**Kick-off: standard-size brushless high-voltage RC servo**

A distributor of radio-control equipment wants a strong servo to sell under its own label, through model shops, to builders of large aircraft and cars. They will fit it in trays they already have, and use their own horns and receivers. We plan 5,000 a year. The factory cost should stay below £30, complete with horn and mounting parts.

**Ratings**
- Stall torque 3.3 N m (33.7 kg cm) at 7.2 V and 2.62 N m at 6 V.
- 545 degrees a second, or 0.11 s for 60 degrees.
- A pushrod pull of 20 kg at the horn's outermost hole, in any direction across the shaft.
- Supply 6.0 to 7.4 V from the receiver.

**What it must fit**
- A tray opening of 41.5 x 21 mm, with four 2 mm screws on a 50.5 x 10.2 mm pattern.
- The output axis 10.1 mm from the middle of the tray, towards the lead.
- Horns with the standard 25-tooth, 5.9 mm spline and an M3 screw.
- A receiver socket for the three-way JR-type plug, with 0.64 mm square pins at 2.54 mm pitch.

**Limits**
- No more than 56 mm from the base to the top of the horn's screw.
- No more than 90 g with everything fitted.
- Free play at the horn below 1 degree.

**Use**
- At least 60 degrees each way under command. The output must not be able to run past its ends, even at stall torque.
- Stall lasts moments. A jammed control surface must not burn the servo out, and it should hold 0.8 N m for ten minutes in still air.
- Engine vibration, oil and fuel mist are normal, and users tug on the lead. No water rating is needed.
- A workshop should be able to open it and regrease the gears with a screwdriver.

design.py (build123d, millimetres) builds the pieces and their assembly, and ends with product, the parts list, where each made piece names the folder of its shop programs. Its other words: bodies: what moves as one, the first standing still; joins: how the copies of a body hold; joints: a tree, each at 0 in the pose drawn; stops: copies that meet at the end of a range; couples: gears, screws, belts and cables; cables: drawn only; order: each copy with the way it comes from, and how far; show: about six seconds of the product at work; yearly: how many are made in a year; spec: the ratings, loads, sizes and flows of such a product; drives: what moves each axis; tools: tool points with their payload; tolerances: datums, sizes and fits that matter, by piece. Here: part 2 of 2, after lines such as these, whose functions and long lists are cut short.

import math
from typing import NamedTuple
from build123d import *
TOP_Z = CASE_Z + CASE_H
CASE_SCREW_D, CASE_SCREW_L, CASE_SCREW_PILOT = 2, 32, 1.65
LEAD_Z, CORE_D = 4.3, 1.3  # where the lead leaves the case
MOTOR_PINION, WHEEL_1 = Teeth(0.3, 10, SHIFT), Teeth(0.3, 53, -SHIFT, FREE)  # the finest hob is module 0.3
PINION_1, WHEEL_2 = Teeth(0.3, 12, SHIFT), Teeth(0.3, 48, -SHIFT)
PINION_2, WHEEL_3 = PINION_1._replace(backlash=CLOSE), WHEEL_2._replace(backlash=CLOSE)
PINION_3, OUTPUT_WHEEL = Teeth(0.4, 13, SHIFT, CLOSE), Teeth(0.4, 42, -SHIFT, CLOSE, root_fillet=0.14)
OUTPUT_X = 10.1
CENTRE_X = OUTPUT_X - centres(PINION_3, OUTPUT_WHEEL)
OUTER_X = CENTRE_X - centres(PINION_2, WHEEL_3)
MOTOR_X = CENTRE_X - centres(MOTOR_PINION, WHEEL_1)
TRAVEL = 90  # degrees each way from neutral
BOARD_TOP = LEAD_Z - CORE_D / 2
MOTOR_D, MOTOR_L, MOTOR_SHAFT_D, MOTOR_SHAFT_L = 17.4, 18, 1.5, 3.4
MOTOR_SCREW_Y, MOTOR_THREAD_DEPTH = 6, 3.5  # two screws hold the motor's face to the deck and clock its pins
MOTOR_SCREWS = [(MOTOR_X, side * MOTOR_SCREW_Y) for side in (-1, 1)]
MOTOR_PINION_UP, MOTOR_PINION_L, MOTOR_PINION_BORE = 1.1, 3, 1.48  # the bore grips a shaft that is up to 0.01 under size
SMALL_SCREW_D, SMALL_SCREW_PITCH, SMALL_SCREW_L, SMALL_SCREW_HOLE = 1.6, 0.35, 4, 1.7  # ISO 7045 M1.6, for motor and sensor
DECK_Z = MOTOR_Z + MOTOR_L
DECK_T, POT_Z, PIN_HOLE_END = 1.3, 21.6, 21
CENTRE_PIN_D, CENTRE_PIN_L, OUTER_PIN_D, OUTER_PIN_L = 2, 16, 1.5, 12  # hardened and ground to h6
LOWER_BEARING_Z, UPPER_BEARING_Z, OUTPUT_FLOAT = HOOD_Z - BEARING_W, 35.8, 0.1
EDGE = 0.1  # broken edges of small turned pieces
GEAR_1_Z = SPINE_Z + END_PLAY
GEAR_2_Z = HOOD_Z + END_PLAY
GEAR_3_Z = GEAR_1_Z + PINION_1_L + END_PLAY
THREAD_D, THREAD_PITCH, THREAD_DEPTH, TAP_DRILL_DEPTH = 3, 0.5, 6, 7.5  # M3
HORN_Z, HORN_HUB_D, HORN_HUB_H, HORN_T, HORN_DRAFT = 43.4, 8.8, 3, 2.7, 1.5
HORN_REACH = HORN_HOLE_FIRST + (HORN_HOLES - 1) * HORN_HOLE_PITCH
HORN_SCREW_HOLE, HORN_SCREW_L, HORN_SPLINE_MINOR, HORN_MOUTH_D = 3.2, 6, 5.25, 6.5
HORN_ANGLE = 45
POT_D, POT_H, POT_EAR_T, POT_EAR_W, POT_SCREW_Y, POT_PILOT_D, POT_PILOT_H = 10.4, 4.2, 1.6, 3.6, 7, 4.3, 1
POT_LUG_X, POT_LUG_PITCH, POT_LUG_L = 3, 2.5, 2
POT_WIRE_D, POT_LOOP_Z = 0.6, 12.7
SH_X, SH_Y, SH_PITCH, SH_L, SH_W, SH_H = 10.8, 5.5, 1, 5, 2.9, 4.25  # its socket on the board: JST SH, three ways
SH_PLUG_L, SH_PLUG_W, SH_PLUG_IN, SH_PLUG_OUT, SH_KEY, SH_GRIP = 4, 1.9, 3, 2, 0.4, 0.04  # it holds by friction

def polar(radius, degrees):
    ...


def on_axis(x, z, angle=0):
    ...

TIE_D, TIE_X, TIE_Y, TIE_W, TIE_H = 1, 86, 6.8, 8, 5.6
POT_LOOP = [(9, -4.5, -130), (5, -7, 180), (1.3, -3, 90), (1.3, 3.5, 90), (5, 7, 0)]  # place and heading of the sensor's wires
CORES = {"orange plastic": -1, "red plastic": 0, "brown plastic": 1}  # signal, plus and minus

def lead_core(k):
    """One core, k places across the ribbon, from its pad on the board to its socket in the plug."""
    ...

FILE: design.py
def twist_tie():
    """Two turns round the hank, a quarter turn at a time, and its two ends."""
    through = []
    for k in range(9):
        (y, z), (dy, dz) = polar(1, 90 + 90 * k), polar(1, 180 + 90 * k)
        through.append(["frame", [TIE_X + k * TIE_D / 3, TIE_Y + TIE_W / 2 * y, TIE_D / 2 + TIE_H / 2 * (1 + z)], [0, dy, dz]])
    (x0, y0, z0), (x1, y1, z1) = through[0][1], through[-1][1]
    return [["frame", [x0 + 7, y0 + 1, z0 + 7], [-1, -0.2, -0.6]], *through, ["frame", [x1 - 9, y1 - 4, z1 + 3], [-1, -0.5, 0]]]


def sensor_wire(k):
    """From a lug of the potentiometer round the pocket to the plug: 35 mm, so that it is plugged in with the board held aside."""
    through = [["frame", [OUTPUT_X + POT_LUG_X, k * POT_LUG_PITCH, POT_Z - POT_H - POT_LUG_L], [0, 0, -1]]]
    for x, y, heading in POT_LOOP:
        dx, dy = polar(k * (POT_WIRE_D + 2 * EDGE), heading - 90)
        through.append(["frame", [x + dx, y + dy, POT_LOOP_Z], [*polar(1, heading), 0]])
    return [*through, ["frame", [SH_X - k * SH_PITCH, SH_Y, BOARD_TOP + SH_H + SH_PLUG_OUT], [0, 0, -1]]]


def copies(name, count):
    return [f"{name}-{k + 1}" for k in range(count)]


def hinge(name, body, x, z, **more):
    return {"name": name, "type": "hinge", "on": "frame", "moves": body, "at": [x, 0, z], "axis": [0, 0, 1], **more}


NYLON = {"material": "PA6-GF30", "finish": "#1b1b1c plastic"}
GEAR_STEEL = {"material": "case-hardening steel 16MnCr5", "finish": "steel"}
BRASS = {"material": "brass C360", "finish": "brass"}
RUBBER = {"material": "rubber NBR", "finish": "black rubber"}
MOTOR = {"bought": "brushless servo motor 17.4 x 18 with Hall sensors, 7.4 V, wound for 27000 rpm, 23 mN m at stall", "material": "steel", "finish": "nickel steel"}
SENSOR = {"bought": "servo potentiometer 5k linear, 220 deg, split and flatted shaft 3"}
BEARING = {"bought": "ball bearing, 618/6 size, full complement, open, 6 x 13 x 3.5, at least 531 N static, radial play MC4", "material": "bearing steel", "finish": "ground steel"}
JR_PLUG = {"bought": "JR servo plug, 3 crimp sockets at 2.54 mm"}
DOWEL = {"material": "hardened steel, 60 HRC", "finish": "ground steel"}
UP, DOWN = [0, 0, 1], [0, 0, -1]
OUTER_HOLE = list((on_axis(OUTPUT_X, HORN_Z + HORN_HUB_H + HORN_T / 2, HORN_ANGLE) * Location((HORN_REACH, 0, 0))).position)

product = {
    "name": "Brushless high-voltage RC servo, standard size",
    "yearly": 5000,
    "pieces": {
        "Centre case": {"folder": "centre_case", "material": "aluminium 6061-T6", "finish": "#958e8b anodised aluminium"},
        "Bottom cover": {"folder": "bottom_cover", **NYLON},
        "Top cover": {"folder": "top_cover", **NYLON},
        "Horn": {"folder": "horn", **NYLON},
        "Label": {"folder": "label", "material": "PET", "finish": "#e0524f plastic"},  # printed with the hot-surface sign and "Hot after a jam"
        "Grommet": {"folder": "grommet", **RUBBER},
        "Cable boot": {"folder": "cable_boot", **RUBBER},
        "Eyelet": {"folder": "eyelet", "material": "brass C260", "finish": "brass"},
        "Pin bush": {"folder": "pin_bush", **BRASS},
        "Outer bush": {"folder": "outer_bush", **BRASS},
        "Motor pinion": {"folder": "motor_pinion", **BRASS},
        "First wheel": {"folder": "first_wheel", "material": "aluminium 7075-T6", "finish": "aluminium"},
        "First pinion": {"folder": "first_pinion", **GEAR_STEEL},
        "Second wheel": {"folder": "second_wheel", **GEAR_STEEL},
        "Second pinion": {"folder": "second_pinion", **GEAR_STEEL},
        "Third wheel": {"folder": "third_wheel", **GEAR_STEEL},
        "Third pinion": {"folder": "third_pinion", **GEAR_STEEL},
        "Output gear": {"folder": "output_gear", **GEAR_STEEL},
        "Board": {"folder": "board", "material": "FR4", "finish": "green"},
        "Board pad": {"folder": "board_pad", "material": "foam", "finish": "dark grey foam"},
        "Motor stator": {**MOTOR, "grams": 18, "threads": [
            {"male": False, "d": SMALL_SCREW_D, "pitch": SMALL_SCREW_PITCH, "from": [0, y, MOTOR_L], "to": [0, y, MOTOR_L - MOTOR_THREAD_DEPTH]} for _, y in MOTOR_SCREWS]},
        "Motor rotor": {**MOTOR, "grams": 4},
        "Potentiometer body": {**SENSOR, "material": "PBT", "finish": "dark grey plastic", "grams": 0.8},
        "Potentiometer shaft": {**SENSOR, "material": "brass", "finish": "brass", "grams": 0.6},
        "Bearing inner ring": {**BEARING, "grams": 0.65},
        "Bearing outer ring": {**BEARING, "grams": 1.2},
        "Centre pin": {"bought": f"hardened dowel pin {CENTRE_PIN_D} h6 x {CENTRE_PIN_L}, steel", **DOWEL, "grams": 0.39},
        "Outer pin": {"bought": f"hardened dowel pin {OUTER_PIN_D} h6 x {OUTER_PIN_L}, steel", **DOWEL, "grams": 0.17},
        "Case screw": {"bought": f"TAPPING {CASE_SCREW_D}x{CASE_SCREW_L}", "finish": "blackened steel"},
        "Sensor screw": {"bought": f"ISO7045 M{SMALL_SCREW_D}x{SMALL_SCREW_L}"},  # with thread lock
        "Motor screw": {"bought": f"ISO7045 M{SMALL_SCREW_D}x{SMALL_SCREW_L}"},  # with thread lock
        "Sensor socket": {"bought": "JST SH header BM03B-SRSS-TB, 3 ways, 1 A", "material": "PA6", "finish": "ivory plastic", "grams": 0.07},
        "Sensor plug": {"bought": "JST SH plug SHR-03V-S with 3 crimp contacts, 1 A", "material": "PBT", "finish": "white plastic", "grams": 0.05},
        "Horn screw": {"bought": f"ISO7045 M{THREAD_D}x{HORN_SCREW_L}", "finish": "stainless steel"},  # with a nylon locking patch
        "Plug shell": {**JR_PLUG, "material": "PA6", "finish": "black plastic", "grams": 0.2},
        "Plug socket": {**JR_PLUG, "material": "phosphor bronze", "finish": "gold", "grams": 0.08},
    },
    "bodies": {
        "frame": ["Centre case-1"],
        "output": ["Output gear-1", "Horn-1", "Horn screw-1", "Bearing inner ring-1", "Bearing outer ring-2", "Potentiometer shaft-1"],
        "third gear": ["Third wheel-1", "Third pinion-1"],
        "second gear": ["Second wheel-1", "Second pinion-1"],
        "first gear": ["First wheel-1", "First pinion-1"],
        "rotor": ["Motor rotor-1", "Motor pinion-1"],
    },
    "joins": [
        ["Motor pinion-1", "Motor rotor-1", "press"],  # with the shaft's tail on the anvil, which spares the motor's bearings
        ["Board-1", "Motor stator-1", "solder"],
        ["Sensor socket-1", "Board-1", "solder"],
        ["Sensor plug-1", "Sensor socket-1", "press"],
        ["Pin bush-1", "Top cover-1", "press"],
        ["Outer bush-1", "Top cover-1", "press"],
        ["Centre pin-1", "Centre case-1", "press"],
        ["Outer pin-1", "Centre case-1", "press"],
        *[[f"{stage} pinion-1", f"{stage} wheel-1", "press"] for stage in ("First", "Second", "Third")],
        ["Bearing outer ring-1", "Top cover-1", "press"],
        ["Bearing outer ring-2", "Output gear-1", "press"],
        *[[grommet, "Top cover-1", "snap"] for grommet in copies("Grommet", 4)],
        *[[eyelet, grommet, "press"] for eyelet, grommet in zip(copies("Eyelet", 4), copies("Grommet", 4))],
        ["Cable boot-1", "Centre case-1", "clamp"],  # the case screws squeeze it, and the lead in it, between this and the bottom cover
        ["Label-1", "Top cover-1", "glue"],
        ["Board pad-1", "Bottom cover-1", "glue"],
    ],
    "joints": [
        hinge("output", "output", OUTPUT_X, UPPER_BEARING_Z, range=[-TRAVEL, TRAVEL]),  # stop to stop; the pulse commands 75 degrees each way
        hinge("third gear", "third gear", CENTRE_X, GEAR_3_Z),
        hinge("second gear", "second gear", OUTER_X, GEAR_2_Z),
        hinge("first gear", "first gear", CENTRE_X, GEAR_1_Z),
        hinge("rotor", "rotor", MOTOR_X, DECK_Z),
    ],
    "stops": [{"joint": "output", "at": way * TRAVEL, "between": ["Output gear-1", "Centre case-1"]} for way in (-1, 1)],
    "couples": [
        {"follows": "third gear", "drive": "output", "ratio": -OUTPUT_WHEEL.count / PINION_3.count, "between": ["Third pinion-1", "Output gear-1"]},
        {"follows": "second gear", "drive": "third gear", "ratio": -WHEEL_3.count / PINION_2.count, "between": ["Second pinion-1", "Third wheel-1"]},
        {"follows": "first gear", "drive": "second gear", "ratio": -WHEEL_2.count / PINION_1.count, "between": ["First pinion-1", "Second wheel-1"]},
        {"follows": "rotor", "drive": "first gear", "ratio": -WHEEL_1.count / MOTOR_PINION.count, "between": ["Motor pinion-1", "First wheel-1"]},
    ],
    # The controller sums the square of the measured current: a jam is cut back after 0.6 s to 2.3 A, about 1.1 N m, which the motor bears for long
    "drives": [{"joint": "output", "by": ["Motor stator-1", "Motor rotor-1"], "rated": 2.62, "peak": 3.3, "speed": 545, "brake": False}],
    # The load is no hanging weight but a pushrod's pull across the arm: 33.7 kg cm is 20 kg at the outer hole
    "tools": [{"on": "Horn-1", "at": OUTER_HOLE, "payload_kg": 20}],
    # Rails: VBAT, 6.0 to 7.4 V and up to 7.6 A at stall, from the receiver by the red and brown cores (22 AWG); 3.3 V, 30 mA, from the board's regulator.
    # Motor: three half bridges with push-pull gate drivers on VBAT, by its three thick pins, soldered into the board.
    # A shunt and its amplifier measure the current, and a thermistor bedded on the motor's end its heat.
    # Hall sensors: 3.3 V and three controller inputs, by the motor's five thin pins.
    # Potentiometer: 3.3 V, wiper to the controller's converter, and ground, by the three sensor wires and their plug. A lost wiper reads 0 V and cuts the drive.
    "cables": [
        *[{"d": CORE_D, "finish": finish, "through": lead_core(k)} for finish, k in CORES.items()],
        *[{"d": POT_WIRE_D, "finish": finish, "through": sensor_wire(k)} for finish, k in (("red plastic", -1), ("white plastic", 0), ("black plastic", 1))],
        {"d": TIE_D, "finish": "white plastic", "through": twist_tie()},
    ],
    "order": [
        {"put": ["Centre case-1"]},
        {"group": "first gear", "steps": [{"put": ["First wheel-1"]}, {"put": ["First pinion-1"], "from": UP, "travel": 5}]},
        # The first gear passes over the case's side, in under the hood, and down into its well
        {"put": ["@first gear"], "path": [[0, 0, TOP_Z + EDGE - GEAR_1_Z], [0, -22, 0]]},
        {"put": ["Centre pin-1", "Outer pin-1"], "from": UP, "travel": 16},
        {"put": ["Potentiometer body-1", "Potentiometer shaft-1"], "from": DOWN, "travel": 32},  # its shaft is set to neutral, where the wiper's drag keeps it
        {"put": copies("Sensor screw", 2), "from": DOWN, "travel": 22},
        {"group": "motor", "steps": [{"put": ["Motor stator-1", "Motor rotor-1"]}, {"put": ["Motor pinion-1"], "from": UP, "travel": 5}]},
        {"put": ["@motor"], "from": DOWN, "travel": 26},
        {"put": copies("Motor screw", 2), "from": UP, "travel": 12},
        {"group": "second gear", "steps": [{"put": ["Second wheel-1"]}, {"put": ["Second pinion-1"], "from": UP, "travel": 5}]},
        {"put": ["@second gear"], "from": UP, "travel": 14},
        # The lower bearing finds its spigot first, and then the slot's funnel the sensor's tongue
        {"group": "output", "steps": [{"put": ["Output gear-1"]}, {"put": ["Bearing inner ring-2", "Bearing outer ring-2"], "from": DOWN, "travel": 8}]},
        {"put": ["@output"], "from": UP, "travel": 16},
        {"group": "third gear", "steps": [{"put": ["Third wheel-1"]}, {"put": ["Third pinion-1"], "from": DOWN, "travel": 5}]},
        {"put": ["@third gear"], "from": UP, "travel": 21},
        # Teeth and pins are greased before the cover goes on
        {"group": "top cover", "steps": [
            {"put": ["Top cover-1"]},
            {"put": ["Pin bush-1", "Outer bush-1"], "from": DOWN, "travel": 15},
            {"put": ["Bearing inner ring-1", "Bearing outer ring-1"], "from": DOWN, "travel": 15},
        ]},
        {"put": ["@top cover"], "from": UP, "travel": 24},
        # The plug comes crimped on the lead, which is threaded through the boot, soldered, and potted at its pads in silicone
        {"put": ["Plug shell-1", *copies("Plug socket", 3)], "from": UP, "travel": 10},
        # The sensor is plugged in with the board beside the case; the board then goes over the motor's pins, is held on the four feet, and is soldered from below
        {"group": "board", "steps": [{"put": ["Board-1"]}, {"put": ["Sensor socket-1"], "from": UP, "travel": 5}, {"put": ["Sensor plug-1"], "from": UP, "travel": 5}]},
        {"put": ["@board", "Cable boot-1"], "from": DOWN, "travel": 10},
        {"group": "bottom cover", "steps": [{"put": ["Bottom cover-1"]}, {"put": ["Board pad-1"], "from": UP, "travel": 8}]},
        {"put": ["@bottom cover"], "from": DOWN, "travel": 10},
        {"put": copies("Case screw", 4), "from": DOWN, "travel": 36},
        {"put": ["Grommet-1", "Grommet-2"], "from": [-1, 0, 0], "travel": 8},
        {"put": ["Grommet-3", "Grommet-4"], "from": [1, 0, 0], "travel": 8},
        {"put": copies("Eyelet", 4), "from": DOWN, "travel": 8},
        {"put": ["Label-1"], "from": UP, "travel": 10},
        {"put": ["Horn-1"], "from": UP, "travel": 8},
        {"put": ["Horn screw-1"], "from": UP, "travel": 10},
    ],
    "show": [
        {"move": {"output": 75}, "seconds": 1.2},
        {"move": {"output": -75}, "seconds": 1.8},
        {"move": {"output": 45}, "seconds": 1.2},
        {"move": {"output": -20}, "seconds": 0.9},
        {"move": {"output": 0}, "seconds": 0.7},
    ],
    # The motor pinion's press fit alone carries the drive
    "tolerances": {"Motor pinion": {"features": [{"at": [0, 0, MOTOR_PINION_L / 2], "size": "H6", "ra": 0.4}]}},
    "spec": {
        "grams": 69,
        "volts": 7.4,
        "loads": [{"joint": "output", "newton_metres": 3.3}, {"on": "Horn-1", "newtons": 197, "way": [*polar(1, HORN_ANGLE + 90), 0], "at": OUTER_HOLE}],
    },
}
